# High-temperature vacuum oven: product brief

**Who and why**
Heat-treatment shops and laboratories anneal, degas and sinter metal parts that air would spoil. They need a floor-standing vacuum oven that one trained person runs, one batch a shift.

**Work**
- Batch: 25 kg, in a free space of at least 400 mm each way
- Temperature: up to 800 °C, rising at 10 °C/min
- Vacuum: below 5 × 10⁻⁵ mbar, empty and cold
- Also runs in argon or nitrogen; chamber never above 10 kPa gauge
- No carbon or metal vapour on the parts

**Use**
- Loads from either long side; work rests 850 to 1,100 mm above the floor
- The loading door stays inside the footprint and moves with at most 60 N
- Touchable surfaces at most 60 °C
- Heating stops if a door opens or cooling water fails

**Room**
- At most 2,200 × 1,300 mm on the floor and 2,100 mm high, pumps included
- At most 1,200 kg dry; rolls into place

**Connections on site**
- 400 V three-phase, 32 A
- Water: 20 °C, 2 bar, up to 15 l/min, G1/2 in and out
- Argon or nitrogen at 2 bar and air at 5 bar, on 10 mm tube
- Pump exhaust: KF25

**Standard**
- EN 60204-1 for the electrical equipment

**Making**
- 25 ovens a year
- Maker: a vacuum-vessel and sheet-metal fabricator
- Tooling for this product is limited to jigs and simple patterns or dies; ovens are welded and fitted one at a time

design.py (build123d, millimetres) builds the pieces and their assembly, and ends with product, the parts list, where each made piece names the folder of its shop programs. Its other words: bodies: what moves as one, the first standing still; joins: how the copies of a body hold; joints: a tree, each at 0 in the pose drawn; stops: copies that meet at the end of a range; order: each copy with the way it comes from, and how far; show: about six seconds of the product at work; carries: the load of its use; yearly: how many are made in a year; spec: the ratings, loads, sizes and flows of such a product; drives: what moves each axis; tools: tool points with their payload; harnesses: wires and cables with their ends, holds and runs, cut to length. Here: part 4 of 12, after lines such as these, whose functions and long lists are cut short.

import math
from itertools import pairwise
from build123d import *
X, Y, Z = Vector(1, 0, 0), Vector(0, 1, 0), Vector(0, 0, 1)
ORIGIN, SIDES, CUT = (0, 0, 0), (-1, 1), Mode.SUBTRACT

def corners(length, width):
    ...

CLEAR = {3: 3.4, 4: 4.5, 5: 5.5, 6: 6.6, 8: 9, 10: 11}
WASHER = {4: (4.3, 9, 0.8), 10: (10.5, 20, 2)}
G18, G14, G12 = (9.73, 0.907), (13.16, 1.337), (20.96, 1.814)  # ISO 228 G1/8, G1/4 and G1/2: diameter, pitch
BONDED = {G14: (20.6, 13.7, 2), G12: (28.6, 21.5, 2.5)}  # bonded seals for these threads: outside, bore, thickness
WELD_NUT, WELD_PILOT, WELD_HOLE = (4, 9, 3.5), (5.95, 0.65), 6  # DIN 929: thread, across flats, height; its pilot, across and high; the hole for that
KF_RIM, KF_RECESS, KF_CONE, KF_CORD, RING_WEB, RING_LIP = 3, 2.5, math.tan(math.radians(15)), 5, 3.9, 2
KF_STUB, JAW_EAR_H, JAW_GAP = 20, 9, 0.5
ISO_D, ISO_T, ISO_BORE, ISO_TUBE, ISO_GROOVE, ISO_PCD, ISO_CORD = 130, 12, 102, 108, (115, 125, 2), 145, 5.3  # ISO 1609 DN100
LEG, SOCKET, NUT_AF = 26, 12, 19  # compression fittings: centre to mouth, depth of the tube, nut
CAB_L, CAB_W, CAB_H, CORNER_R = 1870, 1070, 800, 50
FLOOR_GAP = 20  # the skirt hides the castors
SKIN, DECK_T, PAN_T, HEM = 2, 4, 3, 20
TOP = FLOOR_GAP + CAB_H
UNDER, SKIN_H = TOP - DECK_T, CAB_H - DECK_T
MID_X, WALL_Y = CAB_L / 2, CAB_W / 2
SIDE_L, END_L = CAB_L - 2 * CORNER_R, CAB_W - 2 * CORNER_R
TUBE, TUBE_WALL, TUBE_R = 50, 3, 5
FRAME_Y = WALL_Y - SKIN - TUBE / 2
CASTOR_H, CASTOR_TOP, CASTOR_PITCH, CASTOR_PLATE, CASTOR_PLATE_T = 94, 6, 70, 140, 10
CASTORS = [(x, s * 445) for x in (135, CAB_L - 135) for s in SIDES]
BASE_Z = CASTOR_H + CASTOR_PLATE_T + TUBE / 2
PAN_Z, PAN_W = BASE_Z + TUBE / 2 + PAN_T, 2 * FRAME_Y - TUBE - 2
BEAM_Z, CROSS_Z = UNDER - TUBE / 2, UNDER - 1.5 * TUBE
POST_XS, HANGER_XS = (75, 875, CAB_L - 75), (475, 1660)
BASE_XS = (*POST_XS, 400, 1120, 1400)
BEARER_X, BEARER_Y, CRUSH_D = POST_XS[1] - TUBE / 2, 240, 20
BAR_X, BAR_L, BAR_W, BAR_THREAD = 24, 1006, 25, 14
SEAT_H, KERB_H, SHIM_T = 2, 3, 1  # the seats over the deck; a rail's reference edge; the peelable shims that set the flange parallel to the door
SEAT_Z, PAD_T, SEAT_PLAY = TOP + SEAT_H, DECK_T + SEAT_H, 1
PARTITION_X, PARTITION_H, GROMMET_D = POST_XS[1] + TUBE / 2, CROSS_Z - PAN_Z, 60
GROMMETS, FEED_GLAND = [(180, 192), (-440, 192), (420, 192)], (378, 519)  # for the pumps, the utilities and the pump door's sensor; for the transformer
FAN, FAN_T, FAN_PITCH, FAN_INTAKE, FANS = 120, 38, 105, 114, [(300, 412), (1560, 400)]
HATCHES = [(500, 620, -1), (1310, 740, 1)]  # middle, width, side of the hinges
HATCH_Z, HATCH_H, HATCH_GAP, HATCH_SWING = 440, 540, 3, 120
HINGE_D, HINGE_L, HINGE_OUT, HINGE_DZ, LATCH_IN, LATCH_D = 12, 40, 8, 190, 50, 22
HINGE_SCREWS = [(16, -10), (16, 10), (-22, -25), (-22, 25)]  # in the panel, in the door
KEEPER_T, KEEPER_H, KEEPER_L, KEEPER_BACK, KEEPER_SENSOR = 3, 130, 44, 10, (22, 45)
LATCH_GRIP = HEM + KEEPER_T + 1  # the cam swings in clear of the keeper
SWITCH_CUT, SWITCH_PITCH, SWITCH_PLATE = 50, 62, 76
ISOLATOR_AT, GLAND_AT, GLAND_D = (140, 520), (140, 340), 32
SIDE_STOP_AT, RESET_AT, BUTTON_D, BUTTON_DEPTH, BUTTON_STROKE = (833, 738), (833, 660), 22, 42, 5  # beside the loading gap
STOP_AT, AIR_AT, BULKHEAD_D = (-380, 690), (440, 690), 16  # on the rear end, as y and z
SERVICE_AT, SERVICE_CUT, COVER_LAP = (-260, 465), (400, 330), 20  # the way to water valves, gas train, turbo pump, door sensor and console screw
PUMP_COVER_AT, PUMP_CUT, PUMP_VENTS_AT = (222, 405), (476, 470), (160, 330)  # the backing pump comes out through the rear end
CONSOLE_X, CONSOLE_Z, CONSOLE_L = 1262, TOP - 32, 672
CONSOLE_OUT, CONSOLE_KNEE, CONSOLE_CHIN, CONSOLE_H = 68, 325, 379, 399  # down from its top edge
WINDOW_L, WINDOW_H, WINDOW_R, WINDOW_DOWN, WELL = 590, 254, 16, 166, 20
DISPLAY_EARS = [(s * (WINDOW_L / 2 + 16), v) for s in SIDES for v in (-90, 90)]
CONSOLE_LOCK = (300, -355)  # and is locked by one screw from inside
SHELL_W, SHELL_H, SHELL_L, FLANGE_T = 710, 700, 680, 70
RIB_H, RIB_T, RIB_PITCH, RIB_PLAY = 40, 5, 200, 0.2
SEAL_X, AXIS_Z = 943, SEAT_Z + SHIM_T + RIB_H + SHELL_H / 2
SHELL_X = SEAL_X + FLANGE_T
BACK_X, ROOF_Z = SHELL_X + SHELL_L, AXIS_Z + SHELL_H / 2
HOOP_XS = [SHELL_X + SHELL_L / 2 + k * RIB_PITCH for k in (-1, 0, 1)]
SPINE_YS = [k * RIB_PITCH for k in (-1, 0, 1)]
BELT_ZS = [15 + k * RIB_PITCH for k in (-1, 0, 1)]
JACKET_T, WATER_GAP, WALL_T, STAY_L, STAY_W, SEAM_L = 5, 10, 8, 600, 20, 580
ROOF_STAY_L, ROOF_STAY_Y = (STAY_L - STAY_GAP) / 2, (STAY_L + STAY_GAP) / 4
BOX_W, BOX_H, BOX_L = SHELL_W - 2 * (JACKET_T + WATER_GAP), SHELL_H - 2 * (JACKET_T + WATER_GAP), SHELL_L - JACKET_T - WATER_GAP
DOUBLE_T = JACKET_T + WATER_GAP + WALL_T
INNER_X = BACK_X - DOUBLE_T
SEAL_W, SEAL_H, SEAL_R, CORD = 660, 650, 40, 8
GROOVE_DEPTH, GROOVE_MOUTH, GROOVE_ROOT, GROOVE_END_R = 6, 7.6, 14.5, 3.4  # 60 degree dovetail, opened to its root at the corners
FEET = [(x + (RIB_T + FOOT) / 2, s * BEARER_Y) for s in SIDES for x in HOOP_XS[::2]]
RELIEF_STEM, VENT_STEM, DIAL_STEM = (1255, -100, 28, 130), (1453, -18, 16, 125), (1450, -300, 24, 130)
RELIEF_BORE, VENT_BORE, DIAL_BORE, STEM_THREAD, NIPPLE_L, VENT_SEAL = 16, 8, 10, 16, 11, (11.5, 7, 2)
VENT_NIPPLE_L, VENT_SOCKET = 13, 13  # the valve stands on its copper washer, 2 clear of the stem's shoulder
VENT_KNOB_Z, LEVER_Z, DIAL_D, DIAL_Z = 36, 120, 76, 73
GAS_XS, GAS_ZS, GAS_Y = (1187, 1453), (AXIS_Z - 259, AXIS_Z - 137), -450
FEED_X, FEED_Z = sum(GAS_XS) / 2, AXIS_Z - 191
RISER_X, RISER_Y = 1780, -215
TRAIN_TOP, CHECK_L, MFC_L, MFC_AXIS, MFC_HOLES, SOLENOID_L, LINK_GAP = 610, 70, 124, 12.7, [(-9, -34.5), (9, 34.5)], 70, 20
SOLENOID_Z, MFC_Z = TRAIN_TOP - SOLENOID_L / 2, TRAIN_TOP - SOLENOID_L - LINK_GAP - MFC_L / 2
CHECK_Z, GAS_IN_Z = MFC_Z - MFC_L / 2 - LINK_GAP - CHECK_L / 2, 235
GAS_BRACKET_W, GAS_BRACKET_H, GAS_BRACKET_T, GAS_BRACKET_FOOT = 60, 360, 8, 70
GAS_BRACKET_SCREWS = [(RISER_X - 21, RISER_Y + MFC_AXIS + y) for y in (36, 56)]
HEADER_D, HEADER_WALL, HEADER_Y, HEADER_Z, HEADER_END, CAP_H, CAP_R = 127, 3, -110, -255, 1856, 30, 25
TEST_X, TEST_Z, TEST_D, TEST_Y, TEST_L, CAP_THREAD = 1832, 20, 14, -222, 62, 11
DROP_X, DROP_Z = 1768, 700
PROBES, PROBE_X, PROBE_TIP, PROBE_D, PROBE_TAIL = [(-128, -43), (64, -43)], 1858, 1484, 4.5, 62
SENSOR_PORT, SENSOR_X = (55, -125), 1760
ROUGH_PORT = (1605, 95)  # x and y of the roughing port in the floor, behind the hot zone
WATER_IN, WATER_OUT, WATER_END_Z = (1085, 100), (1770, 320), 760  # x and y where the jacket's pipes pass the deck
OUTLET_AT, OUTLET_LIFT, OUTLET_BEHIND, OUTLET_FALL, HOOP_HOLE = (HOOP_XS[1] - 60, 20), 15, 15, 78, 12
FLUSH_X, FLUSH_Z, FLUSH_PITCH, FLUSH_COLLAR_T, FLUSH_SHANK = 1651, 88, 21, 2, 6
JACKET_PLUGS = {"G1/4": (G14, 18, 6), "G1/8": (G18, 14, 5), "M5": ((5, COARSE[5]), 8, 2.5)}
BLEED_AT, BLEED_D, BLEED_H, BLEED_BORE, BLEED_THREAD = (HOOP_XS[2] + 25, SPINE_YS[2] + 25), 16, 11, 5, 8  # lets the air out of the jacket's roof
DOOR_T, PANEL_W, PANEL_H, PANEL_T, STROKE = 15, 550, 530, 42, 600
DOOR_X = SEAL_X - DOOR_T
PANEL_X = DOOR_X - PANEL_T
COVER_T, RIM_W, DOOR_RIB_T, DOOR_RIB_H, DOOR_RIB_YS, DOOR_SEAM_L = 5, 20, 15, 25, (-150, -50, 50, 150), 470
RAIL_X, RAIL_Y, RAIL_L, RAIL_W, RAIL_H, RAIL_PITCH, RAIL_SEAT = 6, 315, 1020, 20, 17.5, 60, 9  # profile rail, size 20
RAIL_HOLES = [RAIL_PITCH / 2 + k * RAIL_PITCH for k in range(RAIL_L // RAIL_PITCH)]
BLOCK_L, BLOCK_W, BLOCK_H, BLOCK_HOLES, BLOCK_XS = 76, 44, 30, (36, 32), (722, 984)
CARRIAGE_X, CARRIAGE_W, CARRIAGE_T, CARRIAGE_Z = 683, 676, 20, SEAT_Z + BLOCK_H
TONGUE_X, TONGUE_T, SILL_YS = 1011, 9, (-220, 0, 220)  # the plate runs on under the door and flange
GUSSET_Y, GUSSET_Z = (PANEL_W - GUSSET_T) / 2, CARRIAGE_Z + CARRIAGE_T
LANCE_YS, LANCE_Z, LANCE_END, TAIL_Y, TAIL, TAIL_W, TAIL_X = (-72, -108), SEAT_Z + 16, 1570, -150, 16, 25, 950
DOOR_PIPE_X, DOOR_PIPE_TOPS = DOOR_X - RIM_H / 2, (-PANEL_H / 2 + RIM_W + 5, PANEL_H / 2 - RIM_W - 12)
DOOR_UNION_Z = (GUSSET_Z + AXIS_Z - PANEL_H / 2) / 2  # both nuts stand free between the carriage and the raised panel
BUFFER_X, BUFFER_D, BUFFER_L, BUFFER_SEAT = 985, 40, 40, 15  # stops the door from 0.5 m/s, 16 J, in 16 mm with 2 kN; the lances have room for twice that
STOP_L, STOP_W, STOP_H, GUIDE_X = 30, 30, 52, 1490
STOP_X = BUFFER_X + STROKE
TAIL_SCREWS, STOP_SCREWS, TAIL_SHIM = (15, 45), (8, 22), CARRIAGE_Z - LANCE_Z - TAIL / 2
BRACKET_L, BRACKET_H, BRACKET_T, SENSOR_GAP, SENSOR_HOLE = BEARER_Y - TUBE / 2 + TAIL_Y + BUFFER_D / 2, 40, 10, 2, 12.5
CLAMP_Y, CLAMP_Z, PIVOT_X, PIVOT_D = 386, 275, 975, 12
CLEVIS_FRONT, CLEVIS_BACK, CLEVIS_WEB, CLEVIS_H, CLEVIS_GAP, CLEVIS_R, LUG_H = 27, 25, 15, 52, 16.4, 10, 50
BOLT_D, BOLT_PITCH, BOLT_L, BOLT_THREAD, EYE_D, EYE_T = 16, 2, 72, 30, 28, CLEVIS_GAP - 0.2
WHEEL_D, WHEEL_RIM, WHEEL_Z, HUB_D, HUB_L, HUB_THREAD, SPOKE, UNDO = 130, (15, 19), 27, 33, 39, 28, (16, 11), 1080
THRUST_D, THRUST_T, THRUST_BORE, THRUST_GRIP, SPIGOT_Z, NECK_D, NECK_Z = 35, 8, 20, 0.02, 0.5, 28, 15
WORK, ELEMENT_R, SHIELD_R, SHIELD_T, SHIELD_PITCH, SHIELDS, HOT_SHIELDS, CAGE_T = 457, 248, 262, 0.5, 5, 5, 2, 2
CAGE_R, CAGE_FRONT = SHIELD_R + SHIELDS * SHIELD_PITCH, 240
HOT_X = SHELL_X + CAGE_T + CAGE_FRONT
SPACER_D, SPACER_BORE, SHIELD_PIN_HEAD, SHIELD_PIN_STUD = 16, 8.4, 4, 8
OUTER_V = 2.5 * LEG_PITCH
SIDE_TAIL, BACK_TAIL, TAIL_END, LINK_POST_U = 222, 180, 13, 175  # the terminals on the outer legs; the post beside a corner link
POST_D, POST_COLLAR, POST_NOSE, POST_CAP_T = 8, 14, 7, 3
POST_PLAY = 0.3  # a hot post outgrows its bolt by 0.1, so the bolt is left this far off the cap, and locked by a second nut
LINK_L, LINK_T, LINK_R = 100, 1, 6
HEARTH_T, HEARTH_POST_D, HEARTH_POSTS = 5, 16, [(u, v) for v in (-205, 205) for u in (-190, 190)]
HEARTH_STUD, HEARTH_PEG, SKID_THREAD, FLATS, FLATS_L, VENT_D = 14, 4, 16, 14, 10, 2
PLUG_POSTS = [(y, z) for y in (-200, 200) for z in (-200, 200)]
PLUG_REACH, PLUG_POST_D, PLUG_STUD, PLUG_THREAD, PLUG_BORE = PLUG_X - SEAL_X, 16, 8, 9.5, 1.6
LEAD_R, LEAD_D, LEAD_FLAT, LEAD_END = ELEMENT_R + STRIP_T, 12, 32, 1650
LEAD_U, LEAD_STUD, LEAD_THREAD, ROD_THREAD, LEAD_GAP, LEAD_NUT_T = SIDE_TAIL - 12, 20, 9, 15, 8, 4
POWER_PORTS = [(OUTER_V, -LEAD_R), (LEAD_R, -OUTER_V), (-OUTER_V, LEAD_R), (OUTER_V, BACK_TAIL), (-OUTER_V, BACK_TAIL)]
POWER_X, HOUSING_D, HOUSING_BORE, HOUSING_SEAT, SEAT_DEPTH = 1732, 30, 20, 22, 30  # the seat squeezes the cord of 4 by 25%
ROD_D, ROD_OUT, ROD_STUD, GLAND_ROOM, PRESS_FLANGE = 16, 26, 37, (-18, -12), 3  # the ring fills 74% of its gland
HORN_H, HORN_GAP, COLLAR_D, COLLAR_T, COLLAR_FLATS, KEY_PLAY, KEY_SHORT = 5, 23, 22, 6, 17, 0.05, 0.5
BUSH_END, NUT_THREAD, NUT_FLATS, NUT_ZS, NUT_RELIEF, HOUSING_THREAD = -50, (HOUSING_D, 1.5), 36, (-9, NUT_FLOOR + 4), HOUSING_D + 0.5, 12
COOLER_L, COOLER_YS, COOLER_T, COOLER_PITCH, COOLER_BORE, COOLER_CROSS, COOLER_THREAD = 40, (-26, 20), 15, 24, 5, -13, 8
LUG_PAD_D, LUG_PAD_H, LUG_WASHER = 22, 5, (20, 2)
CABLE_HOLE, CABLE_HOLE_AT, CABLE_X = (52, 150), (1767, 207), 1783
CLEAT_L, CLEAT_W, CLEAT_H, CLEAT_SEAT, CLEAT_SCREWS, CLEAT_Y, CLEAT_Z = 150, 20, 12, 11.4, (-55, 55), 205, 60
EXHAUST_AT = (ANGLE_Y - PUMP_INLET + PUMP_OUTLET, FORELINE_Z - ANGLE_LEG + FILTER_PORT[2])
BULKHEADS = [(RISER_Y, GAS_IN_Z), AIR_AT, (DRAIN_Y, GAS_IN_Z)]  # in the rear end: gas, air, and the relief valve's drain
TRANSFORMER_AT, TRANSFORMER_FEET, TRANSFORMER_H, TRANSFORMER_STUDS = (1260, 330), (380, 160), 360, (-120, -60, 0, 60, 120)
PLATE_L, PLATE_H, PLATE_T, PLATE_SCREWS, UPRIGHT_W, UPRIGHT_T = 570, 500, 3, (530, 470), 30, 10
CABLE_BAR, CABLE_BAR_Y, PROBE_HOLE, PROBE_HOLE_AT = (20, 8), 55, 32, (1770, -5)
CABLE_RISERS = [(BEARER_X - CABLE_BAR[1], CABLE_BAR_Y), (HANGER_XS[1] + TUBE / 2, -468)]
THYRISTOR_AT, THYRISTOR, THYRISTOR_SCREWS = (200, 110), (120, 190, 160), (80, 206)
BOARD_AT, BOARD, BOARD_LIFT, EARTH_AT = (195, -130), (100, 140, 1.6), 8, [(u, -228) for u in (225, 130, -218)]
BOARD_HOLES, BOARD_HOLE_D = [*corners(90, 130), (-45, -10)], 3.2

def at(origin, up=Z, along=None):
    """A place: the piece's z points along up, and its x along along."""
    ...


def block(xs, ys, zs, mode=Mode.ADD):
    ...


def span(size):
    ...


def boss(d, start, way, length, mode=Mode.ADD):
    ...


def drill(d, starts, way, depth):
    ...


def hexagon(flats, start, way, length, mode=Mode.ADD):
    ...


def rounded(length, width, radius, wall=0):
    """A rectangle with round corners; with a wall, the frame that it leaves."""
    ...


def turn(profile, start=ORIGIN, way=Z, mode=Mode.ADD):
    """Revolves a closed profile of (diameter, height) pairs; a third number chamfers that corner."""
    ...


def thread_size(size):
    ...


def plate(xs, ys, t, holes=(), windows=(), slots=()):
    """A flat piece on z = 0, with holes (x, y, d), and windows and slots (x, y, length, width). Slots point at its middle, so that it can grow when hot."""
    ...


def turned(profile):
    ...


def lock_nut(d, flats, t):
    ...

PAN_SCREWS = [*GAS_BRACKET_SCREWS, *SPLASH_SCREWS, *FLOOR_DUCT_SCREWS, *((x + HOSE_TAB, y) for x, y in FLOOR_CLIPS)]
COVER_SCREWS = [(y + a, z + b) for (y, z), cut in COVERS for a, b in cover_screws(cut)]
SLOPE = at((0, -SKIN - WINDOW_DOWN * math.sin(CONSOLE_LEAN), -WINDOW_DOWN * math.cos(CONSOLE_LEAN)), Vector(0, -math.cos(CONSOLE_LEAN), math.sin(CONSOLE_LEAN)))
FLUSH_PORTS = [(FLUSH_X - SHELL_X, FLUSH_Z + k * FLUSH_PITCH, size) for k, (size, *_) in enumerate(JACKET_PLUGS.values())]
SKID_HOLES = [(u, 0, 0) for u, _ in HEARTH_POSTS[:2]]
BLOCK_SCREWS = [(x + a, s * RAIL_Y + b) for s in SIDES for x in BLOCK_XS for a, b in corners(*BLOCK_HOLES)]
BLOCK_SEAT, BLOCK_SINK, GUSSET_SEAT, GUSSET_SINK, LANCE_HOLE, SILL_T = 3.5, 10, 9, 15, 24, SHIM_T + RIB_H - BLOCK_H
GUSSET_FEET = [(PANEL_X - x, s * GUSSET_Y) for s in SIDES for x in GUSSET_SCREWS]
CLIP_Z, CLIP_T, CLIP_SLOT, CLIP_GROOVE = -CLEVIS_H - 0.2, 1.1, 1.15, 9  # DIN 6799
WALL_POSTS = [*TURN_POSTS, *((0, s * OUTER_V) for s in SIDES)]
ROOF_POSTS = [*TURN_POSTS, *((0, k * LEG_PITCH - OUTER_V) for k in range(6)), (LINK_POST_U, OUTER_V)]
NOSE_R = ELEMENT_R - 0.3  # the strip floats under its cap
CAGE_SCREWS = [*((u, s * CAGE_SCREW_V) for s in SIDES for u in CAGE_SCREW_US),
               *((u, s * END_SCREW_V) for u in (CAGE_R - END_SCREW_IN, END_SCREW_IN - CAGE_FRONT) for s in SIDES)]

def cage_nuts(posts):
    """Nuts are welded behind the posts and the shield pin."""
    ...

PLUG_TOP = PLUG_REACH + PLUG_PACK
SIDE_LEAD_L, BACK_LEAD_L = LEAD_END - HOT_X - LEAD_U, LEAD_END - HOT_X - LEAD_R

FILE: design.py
def make_thyristor_unit():
    width, height, depth = THYRISTOR
    with BuildPart() as piece:
        block(span(width), span(height + 32), (0, 3))
        block(span(width), span(height), (0, depth))
        with Locations((0, 0, 40)), GridLocations(12, 0, 9, 1):
            Box(7, height, 60, mode=CUT)  # heat sink
        drill(CLEAR[5], [(*p, 0) for p in corners(*THYRISTOR_SCREWS)], Z, 3)
    return piece.part


def make_interlock_board():
    return plate(span(BOARD[0]), span(BOARD[1]), BOARD[2], [(*p, BOARD_HOLE_D) for p in BOARD_HOLES])


def make_board_spacer():
    with BuildPart() as piece:
        hexagon(5.5, ORIGIN, Z, BOARD_LIFT)
        boss(3, ORIGIN, -Z, 5)
        drill(3, [(0, 0, BOARD_LIFT)], -Z, 6)
    return piece.part


def make_fan():
    with BuildPart() as piece:
        extrude(rounded(FAN, FAN, 6), FAN_T)
        drill(FAN - 4, [ORIGIN], Z, FAN_T)
        for d in (60, 80, 100):
            turn([(d, FAN_T), (d + 4, FAN_T), (d + 4, FAN_T - 2), (d, FAN_T - 2)])  # finger guard
        block(span(FAN - 2), span(5), (FAN_T - 3, FAN_T))
        block(span(5), span(FAN - 2), (FAN_T - 3, FAN_T))
        turn([(0, FAN_T), (44, FAN_T), (44, FAN_T - 5), (8, FAN_T - 5), (8, 8), (0, 8)])
        drill(CLEAR[4], [(*p, 0) for p in corners(FAN_PITCH, FAN_PITCH)], Z, FAN_T)
    return piece.part


def make_fan_rotor():
    with BuildPart() as piece:
        turn([(0, 4), (44, 4), (44, FAN_T - 5.1), (8.1, FAN_T - 5.1), (8.1, 7.9), (0, 7.9)])
        with Locations((0, 0, 18)), PolarLocations(37, 5):
            Box(36, 26, 1.5, rotation=(40, 0, 0))
    return piece.part


def panel_switch(depth):
    with BuildPart() as piece:
        extrude(rounded(SWITCH_PLATE, SWITCH_PLATE, 5), 4)
        extrude(rounded(SWITCH_CUT - 1, SWITCH_CUT - 1, 3), -depth)
        boss(30, ORIGIN, Z, 12)
        drill(16.1, [(0, 0, 12)], -Z, 30)
        drill(CLEAR[4], [(*p, 0) for p in corners(SWITCH_PITCH, SWITCH_PITCH)], Z, 4)
    return piece.part


def make_isolator():
    return panel_switch(70)


def make_isolator_knob():
    with BuildPart() as piece:
        turn([(0, -18), (16, -18), (16, 12), (48, 12), (48, 17), (0, 17)])
        extrude(Pos(0, 0, 17) * rounded(12, 46, 4), 16)
    return piece.part


def make_stop_switch():
    return panel_switch(45)


def make_stop_button():
    return turned([(0, -13), (16, -13), (16, 17), (40, 17), (40, 25), (30, 30), (0, 31)])


def make_button_switch():
    """For a hole of 22.5, IEC 60947-5-1."""
    return turned([(0, -BUTTON_DEPTH), (BUTTON_D, -BUTTON_DEPTH), (BUTTON_D, 0), (30, 0), (30, 12), (16.1, 12), (16.1, -18), (0, -18)])


def make_reset_button():
    return turned([(0, -13), (16, -13), (16, 17, 1), (0, 17)])


def make_button_nut():
    return lock_nut(BUTTON_D, 26, 5)


def make_mains_gland():
    with BuildPart() as piece:
        turn([(0, -12), (GLAND_D, -12), (GLAND_D, 6), (35, 6), (35, 26), (26, 32), (0, 32)])
        hexagon(36, ORIGIN, Z, 6)
        drill(16, [(0, 0, -12)], Z, 44)
    return piece.part


def make_gland_nut():
    return lock_nut(GLAND_D, 41, 7)


# ================================================================ bill of materials, and the place of each copy
PIECES, PLACES = {}, {}
CABINET_PAINT = "#ece8ee paint"
FRAME_STEEL, SHEET_STEEL = ("mild steel S235", CABINET_PAINT), ("steel DC01", CABINET_PAINT)
STAINLESS, GAS_STAINLESS = ("stainless steel 304L", "polished stainless steel"), ("stainless steel 316L", "polished stainless steel")
HOT_STAINLESS, MOLY, ALUMINA = ("stainless steel 310", "stainless steel"), ("molybdenum", "steel"), ("ceramic Al2O3", "white ceramic")

ALUMINIUM, ZINC_STEEL, PTFE = ("aluminium 6061-T6", "aluminium"), ("mild steel S235", "zinc steel"), ("PTFE", "white plastic")
PEEK = ("PEEK", "#c8b896 plastic")
BOUGHT_STAINLESS = {"material": "stainless steel 316", "finish": "stainless steel"}
BOUGHT_DARK = {"material": "stainless steel 316", "finish": "blackened steel"}
BOUGHT_MOLY, FKM = {"material": "molybdenum", "finish": "steel"}, {"material": "rubber FKM", "finish": "black rubber"}


def made(name, stuff, *places, folder=None, **more):
    PIECES[name] = {"folder": folder or name.lower().replace(" ", "_"), "material": stuff[0], "finish": stuff[1], **more}
    PLACES[name] = places


def bought(name, what, *places, **more):
    PIECES[name] = {"bought": what, **more}
    PLACES[name] = places


def thread(male, size, start, way, length):
    d, pitch = thread_size(size)
    return {"male": male, "d": d, "pitch": pitch, "from": list(Vector(start)), "to": list(Vector(start) + way * length)}


def on(place, points, z=0, up=Z):
    """Places at the points (x, y) of a face."""
    return [place * at((x, y, z), up) for x, y in points]


GROUND, TRANSFORMER = Location(), Pos(*TRANSFORMER_AT, PAN_Z)

# ---------------------------------------------------------------- cabinet
NEAR, FAR = at((MID_X, -WALL_Y, 0), -Y), at((MID_X, WALL_Y, 0), Y, -X)
FRONT, REAR = at(ORIGIN, -X, -Y), at((CAB_L, 0, 0), X)
ACROSS = Rot(0, 0, 90)
made("Side rail", FRAME_STEEL, *(Pos(CORNER_R, s * FRAME_Y, z) for z in (BASE_Z, BEAM_Z) for s in SIDES))
made("Post", FRAME_STEEL, *(at((x, s * FRAME_Y, BASE_Z + TUBE / 2), X, Z) for x in POST_XS for s in SIDES))
made("Cross member", FRAME_STEEL, *(Pos(x, TUBE / 2 - FRAME_Y, z) * ACROSS for z, xs in ((BASE_Z, BASE_XS), (CROSS_Z, POST_XS[:2])) for x in xs))
made("Hanger", FRAME_STEEL, *(Pos(x, TUBE_R - TUBE / 2 - FRAME_Y, CROSS_Z) * ACROSS for x in HANGER_XS))
made("Bearer", FRAME_STEEL, *(Pos(BEARER_X, s * BEARER_Y, BEAM_Z) for s in SIDES))
made("Middle bearer", FRAME_STEEL, Pos(BEARER_X, 0, BEAM_Z))
made("Crush sleeve", FRAME_STEEL, *on(GROUND, FEET, UNDER - TUBE))
made("Rail bar", FRAME_STEEL, *(Pos(BAR_X, s * RAIL_Y, UNDER) for s in SIDES))
made("Chamber pad", FRAME_STEEL, *on(GROUND, FEET, UNDER))
made("Castor plate", FRAME_STEEL, *on(GROUND, CASTORS, CASTOR_H))
bought("Castor", "levelling castor with a hexagon on its foot, 94 high, 500 kg", *on(GROUND, CASTORS, CASTOR_H),
       material="aluminium A380", finish="dark grey paint", grams=1200)
bought("Castor screw", "ISO4762 M8x16", *(p for c in PLACES["Castor"] for p in on(c, corners(CASTOR_PITCH, CASTOR_PITCH), -CASTOR_TOP, -Z)))
made("Floor pan", SHEET_STEEL, Pos(0, 0, PAN_Z))
made("Partition", SHEET_STEEL, at((PARTITION_X, 0, PAN_Z), X))
bought("Grommet", "open grommet for a hole of 60", *on(at((PARTITION_X, 0, 0), X), GROMMETS), *on(REAR, [EXHAUST_AT]), material="rubber EPDM", finish="black rubber")
made("Upright", FRAME_STEEL, *(at((HATCHES[0][0] + s * PLATE_SCREWS[0] / 2, RAIL_Y + UPRIGHT_T / 2, PAN_Z), -Y) for s in SIDES))
made("Cable bar", FRAME_STEEL, Pos(BEARER_X, CABLE_BAR_Y, UNDER - TUBE))
made("Cable riser", FRAME_STEEL, *(at((*p, PAN_Z), X, Z) for p in CABLE_RISERS))
bought("Probe grommet", "open grommet for a hole of 32", Pos(*PROBE_HOLE_AT, UNDER), material="rubber EPDM", finish="black rubber")
made("Buffer bracket", FRAME_STEEL, at((BUFFER_X - BUFFER_L - BUFFER_SEAT, TAIL_Y, BEAM_Z), X))
bought("Buffer", "rubber buffer 40 x 40, M8", at((BUFFER_X - BUFFER_L, TAIL_Y, BEAM_Z), X), material="rubber NR", finish="black rubber",
       threads=[thread(True, 8, ORIGIN, -Z, BUFFER_SEAT)])
SHUT_SENSOR = at((STOP_X + STOP_L + SENSOR_GAP, TAIL_Y, BEAM_Z), -X)
made("Sensor bracket", FRAME_STEEL, at(SHUT_SENSOR.position + X * 10, X))
made("Deck", FRAME_STEEL, Pos(0, 0, TOP))
made("Corner", SHEET_STEEL, *(Pos(MID_X + a * SIDE_L / 2, b * END_L / 2, FLOOR_GAP) * Rot(0, 0, 90 * k) for k, (a, b) in enumerate([(1, 1), (-1, 1), (-1, -1), (1, -1)])))
made("Near panel", SHEET_STEEL, NEAR)
made("Far panel", SHEET_STEEL, FAR)
made("Front panel", SHEET_STEEL, FRONT)
made("Utility panel", SHEET_STEEL, REAR)
made("Service cover", SHEET_STEEL, REAR * Pos(*SERVICE_AT))
made("Pump cover", SHEET_STEEL, REAR * Pos(*PUMP_COVER_AT))
bought("Cover screw", "ISO7380 M5x8", *on(REAR, COVER_SCREWS, SKIN))  # on seats left bare of powder, so that they earth the covers
bought("Cover nut", "CLINCH M5", *on(REAR, COVER_SCREWS, -SKIN, -Z))

HATCH_NAMES = ["Electrical door", "Pump door"]
HINGES = [at((x + side * width / 2, WALL_Y + HINGE_OUT, HATCH_Z + s * HINGE_DZ), Z * side, X * side) for x, width, side in HATCHES for s in SIDES]
KEEPERS = [at((x - side * width / 2, WALL_Y, HATCH_Z), -Y, X * -side) for x, width, side in HATCHES]
LATCHES = [k * Pos(-LATCH_IN, 0) * Rot(0, 0, -90) for k in KEEPERS]
HATCH_SENSORS = [k * at((-KEEPER_SENSOR[0], KEEPER_SENSOR[1], SKIN + SENSOR_GAP), -Z) for k in KEEPERS]
for hatch_name, hatch in zip(HATCH_NAMES, HATCHES):
    made(hatch_name, SHEET_STEEL, at((hatch[0], WALL_Y, HATCH_Z), -Y))
    bought(f"{hatch_name} gasket", "self-adhesive hollow profile 10 x 6, EPDM", at((hatch[0], WALL_Y - SKIN, HATCH_Z), -Y), material="rubber EPDM", finish="black rubber")
made("Keeper", SHEET_STEEL, *KEEPERS)
HINGE, LATCH = "cabinet hinge, 80 long, with a stop at 120 degrees", "quarter-turn latch 22 with detent"
bought("Hinge pin leaf", HINGE, *HINGES, material="zinc", finish="black paint")
bought("Hinge door leaf", HINGE, *HINGES, material="zinc", finish="black paint")
bought("Hinge screw", "ISO7380 M4x8", *(h * at((x, 4 - HINGE_OUT, z), Y) for h in HINGES for x, z in HINGE_SCREWS))
bought("Hinge nut", "CLINCH M4", *(screw * at((0, 0, -4 - SKIN), -Z) for screw in PLACES["Hinge screw"]))
bought("Latch housing", LATCH, *LATCHES, material="zinc", finish="chrome", threads=[thread(True, (LATCH_D, 1.5), ORIGIN, Z, LATCH_GRIP)])
bought("Latch spindle", LATCH, *LATCHES, material="zinc", finish="chrome", threads=[thread(False, 5, (0, 0, LATCH_GRIP + 3.8), -Z, 12)])
bought("Latch nut", "lock nut M22x1.5", *(p * Pos(0, 0, SKIN) for p in LATCHES), finish="zinc steel", threads=[thread(False, (LATCH_D, 1.5), ORIGIN, Z, 5)])
bought("Latch cam", "latch cam 46 x 20, square 8", *(p * Pos(0, 0, LATCH_GRIP) for p in LATCHES), finish="zinc steel")
bought("Cam screw", "ISO7380 M5x10", *(p * Pos(0, 0, LATCH_GRIP + 4) for p in LATCHES))  # set with thread locker
bought("Door sensor", "inductive safety sensor M12x1, 24 V", SHUT_SENSOR, *HATCH_SENSORS, finish="nickel", grams=30, threads=[thread(True, (12, 1), ORIGIN, -Z, 42)])
bought("Sensor nut", "lock nut M12x1", SHUT_SENSOR * Pos(0, 0, -10), SHUT_SENSOR * at((0, 0, -10 - BRACKET_T), -Z),
       *(p * at((0, 0, SKIN + SENSOR_GAP - depth), way) for p in HATCH_SENSORS for depth, way in ((HEM, Z), (HEM + KEEPER_T, -Z))), finish="nickel",
       threads=[thread(False, (12, 1), ORIGIN, Z, 4)])

CONSOLE = Pos(CONSOLE_X, -WALL_Y, CONSOLE_Z)
SCREEN = CONSOLE * SLOPE * Pos(0, 0, -SKIN - WELL)
made("Console face", SHEET_STEEL, CONSOLE)
made("Console cheek", SHEET_STEEL, *(CONSOLE * at((x, 0, 0), X) for x in (-CONSOLE_L / 2, CONSOLE_L / 2 - SKIN)))
made("Console well", SHEET_STEEL, SCREEN * Pos(0, 0, WELL))
made("Display boss", FRAME_STEEL, *on(SCREEN, DISPLAY_EARS, WELL, -Z))
CONSOLE_SCREW = CONSOLE * at((CONSOLE_LOCK[0], SKIN, CONSOLE_LOCK[1]), Y)
made("Console post", FRAME_STEEL, CONSOLE_SCREW * Pos(0, 0, -CONSOLE_OUT))
bought("Console screw", "ISO4762 M5x10", CONSOLE_SCREW)
bought("Touch panel", "bar-type touch panel, 25 inch, 24 V 35 W", SCREEN, finish="#ddd5e0 plastic", grams=4800)
bought("Display screw", "ISO4762 M4x10", *on(SCREEN, DISPLAY_EARS, -3, -Z))

# ---------------------------------------------------------------- chamber
SHELL, BACK = Pos(SHELL_X, 0, AXIS_Z), at((BACK_X, 0, AXIS_Z), X)
WALLS = [(-Y, SHELL_W / 2), (Y, SHELL_W / 2), (Z, SHELL_H / 2), (-Z, SHELL_H / 2)]
WALL_NAMES = ["Near", "Far", "Roof", "Floor", "Back"]
made("Flange lintel", STAINLESS, *(at((SEAL_X, 0, AXIS_Z), X, Y * s) for s in SIDES))
made("Flange jamb", STAINLESS, *PLACES["Flange lintel"])
bought("Door seal", "O-ring 804 x 8, FKM", at((SEAL_X + GROOVE_DEPTH - CORD / 2, 0, AXIS_Z), X), **FKM)
made("Near wall", STAINLESS, SHELL * at((0, WALL_T - BOX_W / 2, 0), -Y))
made("Far wall", STAINLESS, SHELL * at((0, BOX_W / 2, 0), -Y))
made("Roof wall", STAINLESS, SHELL * Pos(0, 0, BOX_H / 2 - WALL_T))
made("Floor wall", STAINLESS, SHELL * Pos(0, 0, -BOX_H / 2))
made("Back wall", STAINLESS, BACK * Pos(0, 0, -DOUBLE_T))
made("Stay", STAINLESS, *(at(Vector(x, 0, AXIS_Z) + way * (half - JACKET_T - WATER_GAP), way) for way, half in WALLS if way != Z for x in HOOP_XS),
     *on(BACK, [(y, 0) for y in SPINE_YS], -JACKET_T - WATER_GAP))
made("Roof stay", STAINLESS, *on(GROUND, [(x, s * ROOF_STAY_Y) for x in HOOP_XS for s in SIDES], ROOF_Z - JACKET_T - WATER_GAP))
made("Near jacket", STAINLESS, SHELL * at((0, JACKET_T - SHELL_W / 2, 0), -Y), threads=[thread(False, size, (x, z, 0), Z, JACKET_T) for x, z, size in FLUSH_PORTS])
PLUG_NAMES = ["Flushing plug", "Gauge plug", "Helium plug"]
for plug_name, size_name, (*port, size) in zip(PLUG_NAMES, JACKET_PLUGS, FLUSH_PORTS):
    bought(plug_name, f"self-sealing socket plug {size_name}", *on(PLACES["Near jacket"][0], [port], JACKET_T), **BOUGHT_STAINLESS,
           threads=[thread(True, size, ORIGIN, -Z, FLUSH_SHANK)])
made("Far jacket", STAINLESS, SHELL * at((0, SHELL_W / 2, 0), -Y))
made("Roof jacket", STAINLESS, SHELL * Pos(0, 0, SHELL_H / 2 - JACKET_T))
made("Floor jacket", STAINLESS, SHELL * Pos(0, 0, -SHELL_H / 2))
made("Back jacket", STAINLESS, BACK * Pos(0, 0, -JACKET_T))
made("Hoop", STAINLESS, *(at((x - RIB_T / 2, 0, AXIS_Z), X) for x in HOOP_XS))
made("Lower hoop", STAINLESS, *PLACES["Hoop"])
RIB_MIDDLE = Pos(0, 0, -RIB_T / 2)
made("Long rib", STAINLESS, *(SHELL * at(way * half + Z * z, X.cross(way)) * RIB_MIDDLE for way, half in WALLS[:2] for z in BELT_ZS),
     *(SHELL * at(way * half + Y * y, X.cross(way)) * RIB_MIDDLE for way, half in WALLS[2:] for y in SPINE_YS[::2]))
made("Middle rib", STAINLESS, *(SHELL * at(way * half, X.cross(way)) * RIB_MIDDLE for way, half in WALLS[2:]))
made("Back upright rib", STAINLESS, *(at((BACK_X, y, AXIS_Z), Y, Z) * RIB_MIDDLE for y in SPINE_YS[::2]))
made("Back cross rib", STAINLESS, *(at((BACK_X, 0, AXIS_Z + z), -Z, Y) * RIB_MIDDLE for z in BELT_ZS))
made("Chamber foot", STAINLESS, *on(GROUND, FEET, SEAT_Z + SHIM_T))
bought("Foot shim", "laminated shim 40 x 40 x 1, peels in layers of 0.05", *on(GROUND, FEET, SEAT_Z), **BOUGHT_STAINLESS)
bought("Chamber washer", "ISO7089 M10", *on(GROUND, FEET, UNDER - TUBE, -Z))
bought("Chamber bolt", "ISO4017 M10x80", *on(GROUND, FEET, UNDER - TUBE - WASHER[10][2], -Z))  # drawn tight once the door is clamped shut
made("Skid", STAINLESS, *(Pos(HOT_X, v, AXIS_Z - CAGE_R - CAGE_T) for _, v in HEARTH_POSTS[::2]), threads=[thread(False, 8, p, -Z, SKID_THREAD) for p in SKID_HOLES])
made("Relief stem", STAINLESS, Pos(*RELIEF_STEM[:2], ROOF_Z), threads=[thread(False, G12, (0, 0, RELIEF_STEM[3]), -Z, STEM_THREAD)])
made("Vent stem", STAINLESS, Pos(*VENT_STEM[:2], ROOF_Z), threads=[thread(True, G14, (0, 0, VENT_STEM[3]), Z, VENT_NIPPLE_L)])
made("Dial stem", STAINLESS, Pos(*DIAL_STEM[:2], ROOF_Z), threads=[thread(False, G14, (0, 0, DIAL_STEM[3]), -Z, STEM_THREAD)])
made("Probe stub", STAINLESS, *on(BACK, PROBES, PROBE_X - BACK_X))
made("Sensor stub", STAINLESS, *on(BACK, [SENSOR_PORT], SENSOR_X - BACK_X))
made("Probe tube", STAINLESS, *on(BACK, PROBES, -DOUBLE_T))
made("Sensor tube", STAINLESS, *on(BACK, [SENSOR_PORT], -DOUBLE_T))
made("Roughing stub", STAINLESS, at((*ROUGH_PORT, DROP_Z), -Z))
made("Roughing tube", STAINLESS, Pos(*ROUGH_PORT, DROP_Z + KF_STUB))
made("Gas stub", GAS_STAINLESS, *(at((x, DOUBLE_T - SHELL_W / 2, z), -Y) for z in GAS_ZS for x in GAS_XS))
HEADER = Vector(0, HEADER_Y, AXIS_Z + HEADER_Z)
made("Pump header", STAINLESS, Pos(HEADER + X * INNER_X))
made("Header cap", STAINLESS, at(HEADER + X * HEADER_END, X))
made("Drop tube", STAINLESS, Pos(DROP_X, HEADER_Y, DROP_Z + ISO_T))
made("Pump flange", STAINLESS, at((DROP_X, HEADER_Y, DROP_Z), -Z))
made("Test stub", STAINLESS, at((TEST_X, TEST_Y, HEADER.Z + TEST_Z), -Y), threads=[thread(True, G14, ORIGIN, -Z, NIPPLE_L)])
bought("Test washer", "copper sealing washer 11.5 x 7 x 2", *PLACES["Test stub"], material="copper OFHC", finish="copper")
bought("Test cap", "sealing cap G1/4", PLACES["Test stub"][0] * Pos(0, 0, VENT_SEAL[2]), **BOUGHT_STAINLESS, threads=[thread(False, G14, ORIGIN, -Z, CAP_THREAD)])
made("Water inlet", STAINLESS, Pos(*WATER_IN, WATER_END_Z))
made("Outlet boss", STAINLESS, Pos(*OUTLET_AT, ROOF_Z))
made("Water outlet", STAINLESS, Pos(*OUTLET_AT, ROOF_Z + OUTLET_LIFT))
SMALL_PORT = {"finish": "nickel", "material": "brass CW617N", "threads": [thread(True, G18, ORIGIN, -Z, 6)]}
made("Bleed boss", STAINLESS, Pos(*BLEED_AT, ROOF_Z), threads=[thread(False, G18, (0, 0, BLEED_H), -Z, BLEED_THREAD)])
bought("Bleed valve", "air bleed valve G1/8, self-sealing", Pos(*BLEED_AT, ROOF_Z + BLEED_H), **SMALL_PORT)

RELIEF_SEAT, VENT_SHOULDER, DIAL_SEAT = (Pos(x, y, ROOF_Z + h) for x, y, _, h in (RELIEF_STEM, VENT_STEM, DIAL_STEM))
RELIEF, DIAL = RELIEF_SEAT * Pos(0, 0, BONDED[G12][2]), DIAL_SEAT * Pos(0, 0, BONDED[G14][2])
VENT_SEAT = VENT_SHOULDER * Pos(0, 0, VENT_NIPPLE_L)
VENT = VENT_SEAT * Pos(0, 0, VENT_SEAL[2] - VENT_SOCKET)
bought("Relief washer", "bonded sealing washer G1/2", RELIEF_SEAT, **BOUGHT_STAINLESS)
bought("Dial washer", "bonded sealing washer G1/4", DIAL_SEAT, **BOUGHT_STAINLESS)
bought("Vent washer", "copper sealing washer 11.5 x 7 x 2", VENT_SEAT, material="copper OFHC", finish="copper")
SAFETY_VALVE, NEEDLE_VALVE = "spring relief valve G1/2 with lifting lever, 5 kPa", "needle valve G1/4"
bought("Relief valve", SAFETY_VALVE, RELIEF, **BOUGHT_STAINLESS, grams=380, threads=[thread(True, G12, ORIGIN, -Z, 14)])
bought("Relief lever", SAFETY_VALVE, RELIEF * Pos(0, 0, LEVER_Z), **BOUGHT_STAINLESS)
bought("Vent valve", NEEDLE_VALVE, VENT, **BOUGHT_DARK, threads=[thread(False, G14, ORIGIN, Z, VENT_SOCKET), thread(False, (8, 1), (44, 0, VENT_KNOB_Z), -X, 30)])
bought("Vent knob", NEEDLE_VALVE, VENT * at((0, 0, VENT_KNOB_Z), X), finish="black plastic", grams=45, threads=[thread(True, (8, 1), (0, 0, 14), Z, 30)])
bought("Dial gauge", "compound dial gauge, -1 to 0.6 bar, G1/4", DIAL, **BOUGHT_STAINLESS, grams=260, threads=[thread(True, G14, ORIGIN, -Z, 12)])
bought("Thermocouple", "sheathed thermocouple type K, 4.5 x 380, on a KF16 flange", *(p * Pos(0, 0, RING_WEB) for p in PLACES["Probe stub"]), **BOUGHT_STAINLESS)
bought("Vacuum sensor", "Pirani and cold-cathode gauge KF25, 24 V 2 W", PLACES["Sensor stub"][0] * Pos(0, 0, RING_WEB), **BOUGHT_STAINLESS, grams=700)

# ---------------------------------------------------------------- gas line and fittings
INTO = LEG - SOCKET
bought("Gas elbow", "compression elbow for tube 10", *(at((x, GAS_Y, z), Y, X * s) for z in GAS_ZS for x, s in zip(GAS_XS, (1, -1))),
       at((RISER_X, GAS_Y, FEED_Z), Y, -X), **BOUGHT_DARK)
bought("Gas tee", "compression tee for tube 10", at((FEED_X, GAS_Y, GAS_ZS[0])), at((FEED_X, GAS_Y, GAS_ZS[1]), -Z), at((FEED_X, GAS_Y, FEED_Z), X, Z), **BOUGHT_DARK)
made("Gas branch", GAS_STAINLESS, *(at((FEED_X + s * INTO, GAS_Y, z), X * s) for z in GAS_ZS for s in SIDES))
made("Lower gas link", GAS_STAINLESS, Pos(FEED_X, GAS_Y, GAS_ZS[0] + INTO))
made("Upper gas link", GAS_STAINLESS, Pos(FEED_X, GAS_Y, FEED_Z + INTO))
made("Gas feed", GAS_STAINLESS, at((FEED_X + INTO, GAS_Y, FEED_Z), X))
GAS_TRAIN = Pos(RISER_X, RISER_Y)
made("Gas riser", GAS_STAINLESS, GAS_TRAIN * Pos(0, 0, FEED_Z))
bought("Check valve", "check valve for tube 10", GAS_TRAIN * Pos(0, 0, CHECK_Z), **BOUGHT_STAINLESS)
bought("Flow controller", "mass flow controller, 20 l/min argon, 24 V 5 W", GAS_TRAIN * Pos(0, 0, MFC_Z), **BOUGHT_STAINLESS, grams=1000,
       threads=[thread(False, 4, (x, MFC_AXIS, z), -Y, 7) for x, z in MFC_HOLES])
bought("Gas valve", "vacuum-tight solenoid valve for tube 10, normally shut, 24 V 8 W", GAS_TRAIN * Pos(0, 0, SOLENOID_Z), **BOUGHT_STAINLESS, grams=420)
made("Gas nipple", GAS_STAINLESS, *(GAS_TRAIN * at((0, 0, MFC_Z + s * (MFC_L / 2 - SOCKET)), Z * s) for s in SIDES))
made("Gas inlet", GAS_STAINLESS, GAS_TRAIN * Pos(0, 0, GAS_IN_Z))
made("Gas bracket", ZINC_STEEL, GAS_TRAIN * Pos(0, MFC_AXIS, PAN_Z))
bought("Controller screw", "ISO4762 M4x14", *(GAS_TRAIN * at((x, MFC_AXIS + GAS_BRACKET_T, MFC_Z + z), Y) for x, z in MFC_HOLES))
bought("Bracket screw", "ISO7380 M5x14", *on(GROUND, GAS_BRACKET_SCREWS, PAN_Z + GAS_BRACKET_T))
bought("Clinch nut", "CLINCH M5", *on(GROUND, PAN_SCREWS, PAN_Z - PAN_T, -Z))
bought("Bulkhead", "bulkhead union for tube 10", *on(REAR, BULKHEADS), **BOUGHT_STAINLESS,
       threads=[thread(True, (BULKHEAD_D, 1.5), ORIGIN, -Z, LEG)])
bought("Bulkhead nut", "lock nut M16x1.5", *on(REAR, BULKHEADS, -SKIN, -Z), **BOUGHT_STAINLESS,
       threads=[thread(False, (BULKHEAD_D, 1.5), ORIGIN, Z, 5)])

# ---------------------------------------------------------------- door and carriage
DOOR, PANEL = at((SEAL_X, 0, AXIS_Z), X), at((PANEL_X, 0, AXIS_Z), X)
made("Door plate", STAINLESS, DOOR, threads=[thread(False, 6, (*p, 0), -Z, PLUG_THREAD) for p in PLUG_POSTS])
made("Door cover", STAINLESS, PANEL)
made("Door side bar", STAINLESS, *on(PANEL, [(y, 0) for y in span(PANEL_W - RIM_W)], COVER_T))
made("Door top bar", STAINLESS, Pos(DOOR_PIPE_X, 0, AXIS_Z + PANEL_H / 2 - RIM_W))
made("Door bottom bar", STAINLESS, Pos(DOOR_PIPE_X, 0, AXIS_Z - PANEL_H / 2))
made("Door rib", STAINLESS, *on(PANEL, [(y, 0) for y in DOOR_RIB_YS], PANEL_T - DOOR_RIB_H))
made("Door jacket", STAINLESS, PANEL * Pos(0, 0, PANEL_T - DOOR_RIB_H - JACKET_T))
made("Door inlet", STAINLESS, Pos(DOOR_PIPE_X, LANCE_YS[0], DOOR_UNION_Z + INTO))
made("Door outlet", STAINLESS, Pos(DOOR_PIPE_X, LANCE_YS[1], DOOR_UNION_Z + INTO))
made("Near gusset", STAINLESS, Pos(PANEL_X, -GUSSET_Y, GUSSET_Z))
made("Far gusset", STAINLESS, Pos(PANEL_X, GUSSET_Y, GUSSET_Z))
made("Carriage plate", ALUMINIUM, Pos(DOOR_X, 0, CARRIAGE_Z))
bought("Gusset screw", "ISO4762 M8x25", *on(GROUND, GUSSET_FEET, CARRIAGE_Z + GUSSET_SEAT, -Z))
bought("Sill screw", "ISO4762 M6x20", *on(GROUND, [(DOOR_X + DOOR_T / 2, y) for y in SILL_YS], CARRIAGE_Z, -Z))
bought("Guide rail", "profile rail size 20 x 1020", *(Pos(RAIL_X, s * RAIL_Y, SEAT_Z) for s in SIDES), material="bearing steel 100Cr6", finish="blackened steel")
bought("Rail screw", "ISO4762 M5x20", *(p for rail in PLACES["Guide rail"] for p in on(rail, [(x, 0) for x in RAIL_HOLES], RAIL_SEAT)), finish="blackened steel")
bought("Ball block", "linear ball bearing block size 20, with wipers and grease nipple",
       *(at((x, s * RAIL_Y, SEAT_Z), Z, way) for s in SIDES for x, way in zip(BLOCK_XS, (X, -X))), material="bearing steel 100Cr6",
       finish="blackened steel", grams=300, threads=[thread(False, 5, (*p, BLOCK_H), -Z, 8) for p in corners(*BLOCK_HOLES)])
bought("Block screw", "ISO4762 M5x10", *on(GROUND, BLOCK_SCREWS, CARRIAGE_Z + BLOCK_SEAT))
bought("Door union", "compression union for tube 10", *(Pos(DOOR_PIPE_X, y, DOOR_UNION_Z) for y in LANCE_YS), **BOUGHT_STAINLESS)
bought("Water elbow", "compression elbow for tube 10", *(at((LANCE_END, y, LANCE_Z), -Z, -X) for y in LANCE_YS), **BOUGHT_STAINLESS)
made("Water lance", STAINLESS, *(Pos(DOOR_PIPE_X, y, LANCE_Z) for y in LANCE_YS))
made("Tail shim", ZINC_STEEL, Pos(TAIL_X, TAIL_Y, LANCE_Z + TAIL / 2))
made("Tail bar", ZINC_STEEL, Pos(TAIL_X, TAIL_Y, LANCE_Z))
bought("Tail screw", "ISO4762 M6x30", *on(GROUND, [(TAIL_X + x, TAIL_Y) for x in TAIL_SCREWS], LANCE_Z - TAIL / 2, -Z))  # set with thread locker
bought("Guide screw", "ISO4762 M6x35", at((GUIDE_X, TAIL_Y - TAIL_W / 2, LANCE_Z), -Y))
made("Lance guide", ALUMINIUM, Pos(GUIDE_X, TAIL_Y + TAIL_W / 2, LANCE_Z))
made("Stop block", ZINC_STEEL, Pos(STOP_X, TAIL_Y, LANCE_Z - TAIL / 2 - STOP_H))
bought("Stop screw", "ISO4762 M6x65", *on(PLACES["Stop block"][0], [(x, 0) for x in STOP_SCREWS], 0, -Z))  # set with thread locker

CLAMP_SIDES = [s for s in SIDES for _ in SIDES]
PIVOTS = [Vector(PIVOT_X, s * CLAMP_Y, AXIS_Z + h * CLAMP_Z) for s in SIDES for h in SIDES]
CLAMPS = [at(p, Z * s) for p, s in zip(PIVOTS, CLAMP_SIDES)]
WHEELS = [at((DOOR_X, p.Y, p.Z), -X, -Z) for p in PIVOTS]
made("Clevis", STAINLESS, *CLAMPS)
made("Door lug", STAINLESS, *(c * at((SEAL_X - PIVOT_X, 0, 0), -X, Z) for c in CLAMPS))
made("Pivot pin", ("steel C45", "nickel"), *(Pos(p + Z * CLEVIS_H / 2) for p in PIVOTS))
bought("Pivot clip", "DIN6799 9", *(p * Pos(0, 0, CLIP_Z - CLIP_T) for p in PLACES["Pivot pin"]))
made("Swing bolt", ("alloy steel 42CrMo4", "nickel"), *CLAMPS, threads=[thread(True, BOLT_D, (-BOLT_L, 0, 0), X, BOLT_THREAD)])
made("Handwheel", ("cast iron", "chrome"), *WHEELS, threads=[thread(False, BOLT_D, (0, 0, SPIGOT_Z), Z, HUB_THREAD - SPIGOT_Z)])
bought("Thrust bearing", "needle thrust bearing 20 x 35 x 8, capped, with both races", *WHEELS, material="bearing steel 100Cr6", finish="steel", grams=38)

# ---------------------------------------------------------------- hot zone
HOT = Vector(HOT_X, 0, AXIS_Z)
FACE_WAYS = [Z, -Z, -Y, Y, X]
ROOF_FACE, FLOOR_FACE, NEAR_FACE, FAR_FACE, BACK_FACE = FACES = [at(HOT, way, Z if way.X else X) for way in FACE_WAYS]
FACE_SUPPORTS = [(face, ROOF_POSTS if way.Z else WALL_POSTS) for face, way in zip(FACES, FACE_WAYS)]
DOOR_FACE = at(HOT, -X, Z)
PACK_FACES = {"Roof": FACES[:2], "Side": FACES[2:4], "Back": FACES[4:], "Door": [DOOR_FACE]}


def at_supports(r, up):
    return [p for face, points in FACE_SUPPORTS for p in on(face, points, r, up)]


def shield_layers(pack):
    """Each shield's name and its place on its face, from the hot side outward. The door's square shields are offset by half a turn."""
    door = pack == "Door"
    kinds = ["hot shield", "second shield", "shield", "shield" if door else "offset shield", "shield"]
    return [(f"{pack} {kind}", Pos(0, 0, (ELEMENT_R if door else SHIELD_R) + k * SHIELD_PITCH) * Rot(0, 0, 180 * k * door)) for k, kind in enumerate(kinds)]


for pack, faces in PACK_FACES.items():
    for layer, shield in enumerate(dict(shield_layers(pack))):
        made(shield, MOLY if layer < HOT_SHIELDS else HOT_STAINLESS, *(f * place for f in faces for name, place in shield_layers(pack) if name == shield))
made("Shield spacer", HOT_STAINLESS, *(f * Pos(0, 0, SHIELD_R + SHIELD_T + k * SHIELD_PITCH) for f in PACK_FACES["Roof"] for k in range(HOT_SHIELDS)))  # against sag
made("Shield pin", MOLY, *(f * at((0, 0, CAGE_R), -Z) for f in FACES), threads=[thread(True, 4, ORIGIN, -Z, SHIELD_PIN_STUD)])

made("Cage roof", STAINLESS, *(f * Pos(0, 0, CAGE_R) for f in FACES[:2]))
made("Cage side", STAINLESS, *(f * Pos(0, 0, CAGE_R) for f in FACES[2:4]))
made("Cage back", STAINLESS, BACK_FACE * Pos(0, 0, CAGE_R))
made("Cage front", HOT_STAINLESS, at(HOT - X * CAGE_FRONT, -X, Z))
bought("Cage screw", "ISO7380 M4x6", *(p for f in FACES[:2] for p in on(f, CAGE_SCREWS, CAGE_R + 2 * CAGE_T)), **BOUGHT_STAINLESS)
bought("Cage nut", "CLINCH M4", *(p for f in FACES[:2] for p in on(f, CAGE_SCREWS, CAGE_R, -Z)), material="stainless steel 420", finish="stainless steel")
made("Element post", ALUMINA, *at_supports(CAGE_R, -Z))
made("Element cap", ALUMINA, *at_supports(NOSE_R, -Z))
bought("Post bolt", "ISO4762 M4x55", *at_supports(NOSE_R - POST_CAP_T - POST_PLAY, -Z), **BOUGHT_MOLY)
bought("Post lock nut", "ISO4032 M4", *at_supports(CAGE_R + CAGE_T + WELD_NUT[2], Z), **BOUGHT_STAINLESS)
bought("Post nut", "hexagon weld nut DIN 929 M4", *(p for f, posts in FACE_SUPPORTS for p in on(f, cage_nuts(posts), CAGE_R + CAGE_T)),
       **BOUGHT_STAINLESS, threads=[thread(False, WELD_NUT[0], ORIGIN, Z, WELD_NUT[2])])
made("Roof element", MOLY, *(f * Pos(0, 0, ELEMENT_R) for f in PACK_FACES["Roof"]))
made("Side element", MOLY, *(f * Pos(0, 0, ELEMENT_R) for f in PACK_FACES["Side"]))
made("Back element", MOLY, BACK_FACE * Pos(0, 0, ELEMENT_R))
# The four side elements form one chain from the floor round to the far side, tapped in its middle
FED_ENDS = [(FLOOR_FACE, -1), (FAR_FACE, 1), (ROOF_FACE, -1)]
LINKED_ENDS = [(ROOF_FACE, 1), (FAR_FACE, -1), (NEAR_FACE, 1), (NEAR_FACE, -1), (FLOOR_FACE, 1)]
made("Element link", MOLY, *(Pos(HOT) * Rot(angle, 0, 0) * Pos(SIDE_TAIL, ELEMENT_R, ELEMENT_R) for angle in (0, 90, 180)))
bought("Link screw", "ISO4762 M4x6", *(f * at((SIDE_TAIL, s * OUTER_V, ELEMENT_R - LINK_T), -Z) for f, s in LINKED_ENDS), **BOUGHT_MOLY)
bought("Link nut", "ISO4032 M4", *(f * Pos(SIDE_TAIL, s * OUTER_V, LEAD_R) for f, s in LINKED_ENDS), **BOUGHT_MOLY)
made("Side lead", MOLY, *(f * at((LEAD_U, s * OUTER_V, LEAD_R), X, Z) for f, s in FED_ENDS), threads=[thread(True, 8, (0, 0, SIDE_LEAD_L), Z, LEAD_STUD)])
made("Back lead", MOLY, *on(BACK, POWER_PORTS[3:], HOT_X + LEAD_R - BACK_X), threads=[thread(True, 8, (0, 0, BACK_LEAD_L), Z, LEAD_STUD)])
bought("Lead screw", "ISO4762 M4x8", *(f * at((SIDE_TAIL, s * OUTER_V, ELEMENT_R - LINK_T * (f is ROOF_FACE)), -Z) for f, s in FED_ENDS),
       *on(BACK, POWER_PORTS[3:], HOT_X + ELEMENT_R - BACK_X, -Z), **BOUGHT_MOLY)
made("Hearth post", MOLY, *on(Pos(HOT), HEARTH_POSTS, -CAGE_R), threads=[thread(True, 8, ORIGIN, -Z, HEARTH_STUD)])
made("Hearth plate", MOLY, Pos(HOT - Z * (WORK / 2 + HEARTH_T)))
made("Plug post", HOT_STAINLESS, *on(DOOR, PLUG_POSTS), threads=[thread(True, 6, ORIGIN, -Z, PLUG_STUD)])
made("Plug washer", MOLY, *on(DOOR, PLUG_POSTS, PLUG_TOP))
bought("Plug screw", "ISO4762 M4x8", *on(DOOR, PLUG_POSTS, PLUG_TOP + LINK_T), **BOUGHT_MOLY)


def at_power_ports(z=0):
    return on(BACK, POWER_PORTS, POWER_X - BACK_X + z)


LUG_Z, LUG_T = ROD_OUT + COOLER_T + LUG_PAD_H, 3  # the cable's lug lies on the cooler's copper pad
COOLERS = [p * Rot(0, 0, angle) for p, angle in zip(at_power_ports(ROD_OUT), (0, 180, 0, 0, 0))]
CLEATS = [at((HANGER_XS[1], CLEAT_Y, CROSS_Z - TUBE / 2 - CLEAT_H), -Z, Y), at((CABLE_X, CLEAT_Y, AXIS_Z + CLEAT_Z), X)]
made("Power housing", STAINLESS, *at_power_ports(), threads=[thread(True, NUT_THREAD, (0, 0, HORN_H), -Z, HORN_H + HOUSING_THREAD)])
made("Centring bush", PTFE, *at_power_ports())
bought("Rod seal", "ORING 16x4", *at_power_ports(sum(GLAND_ROOM) / 2), **FKM)
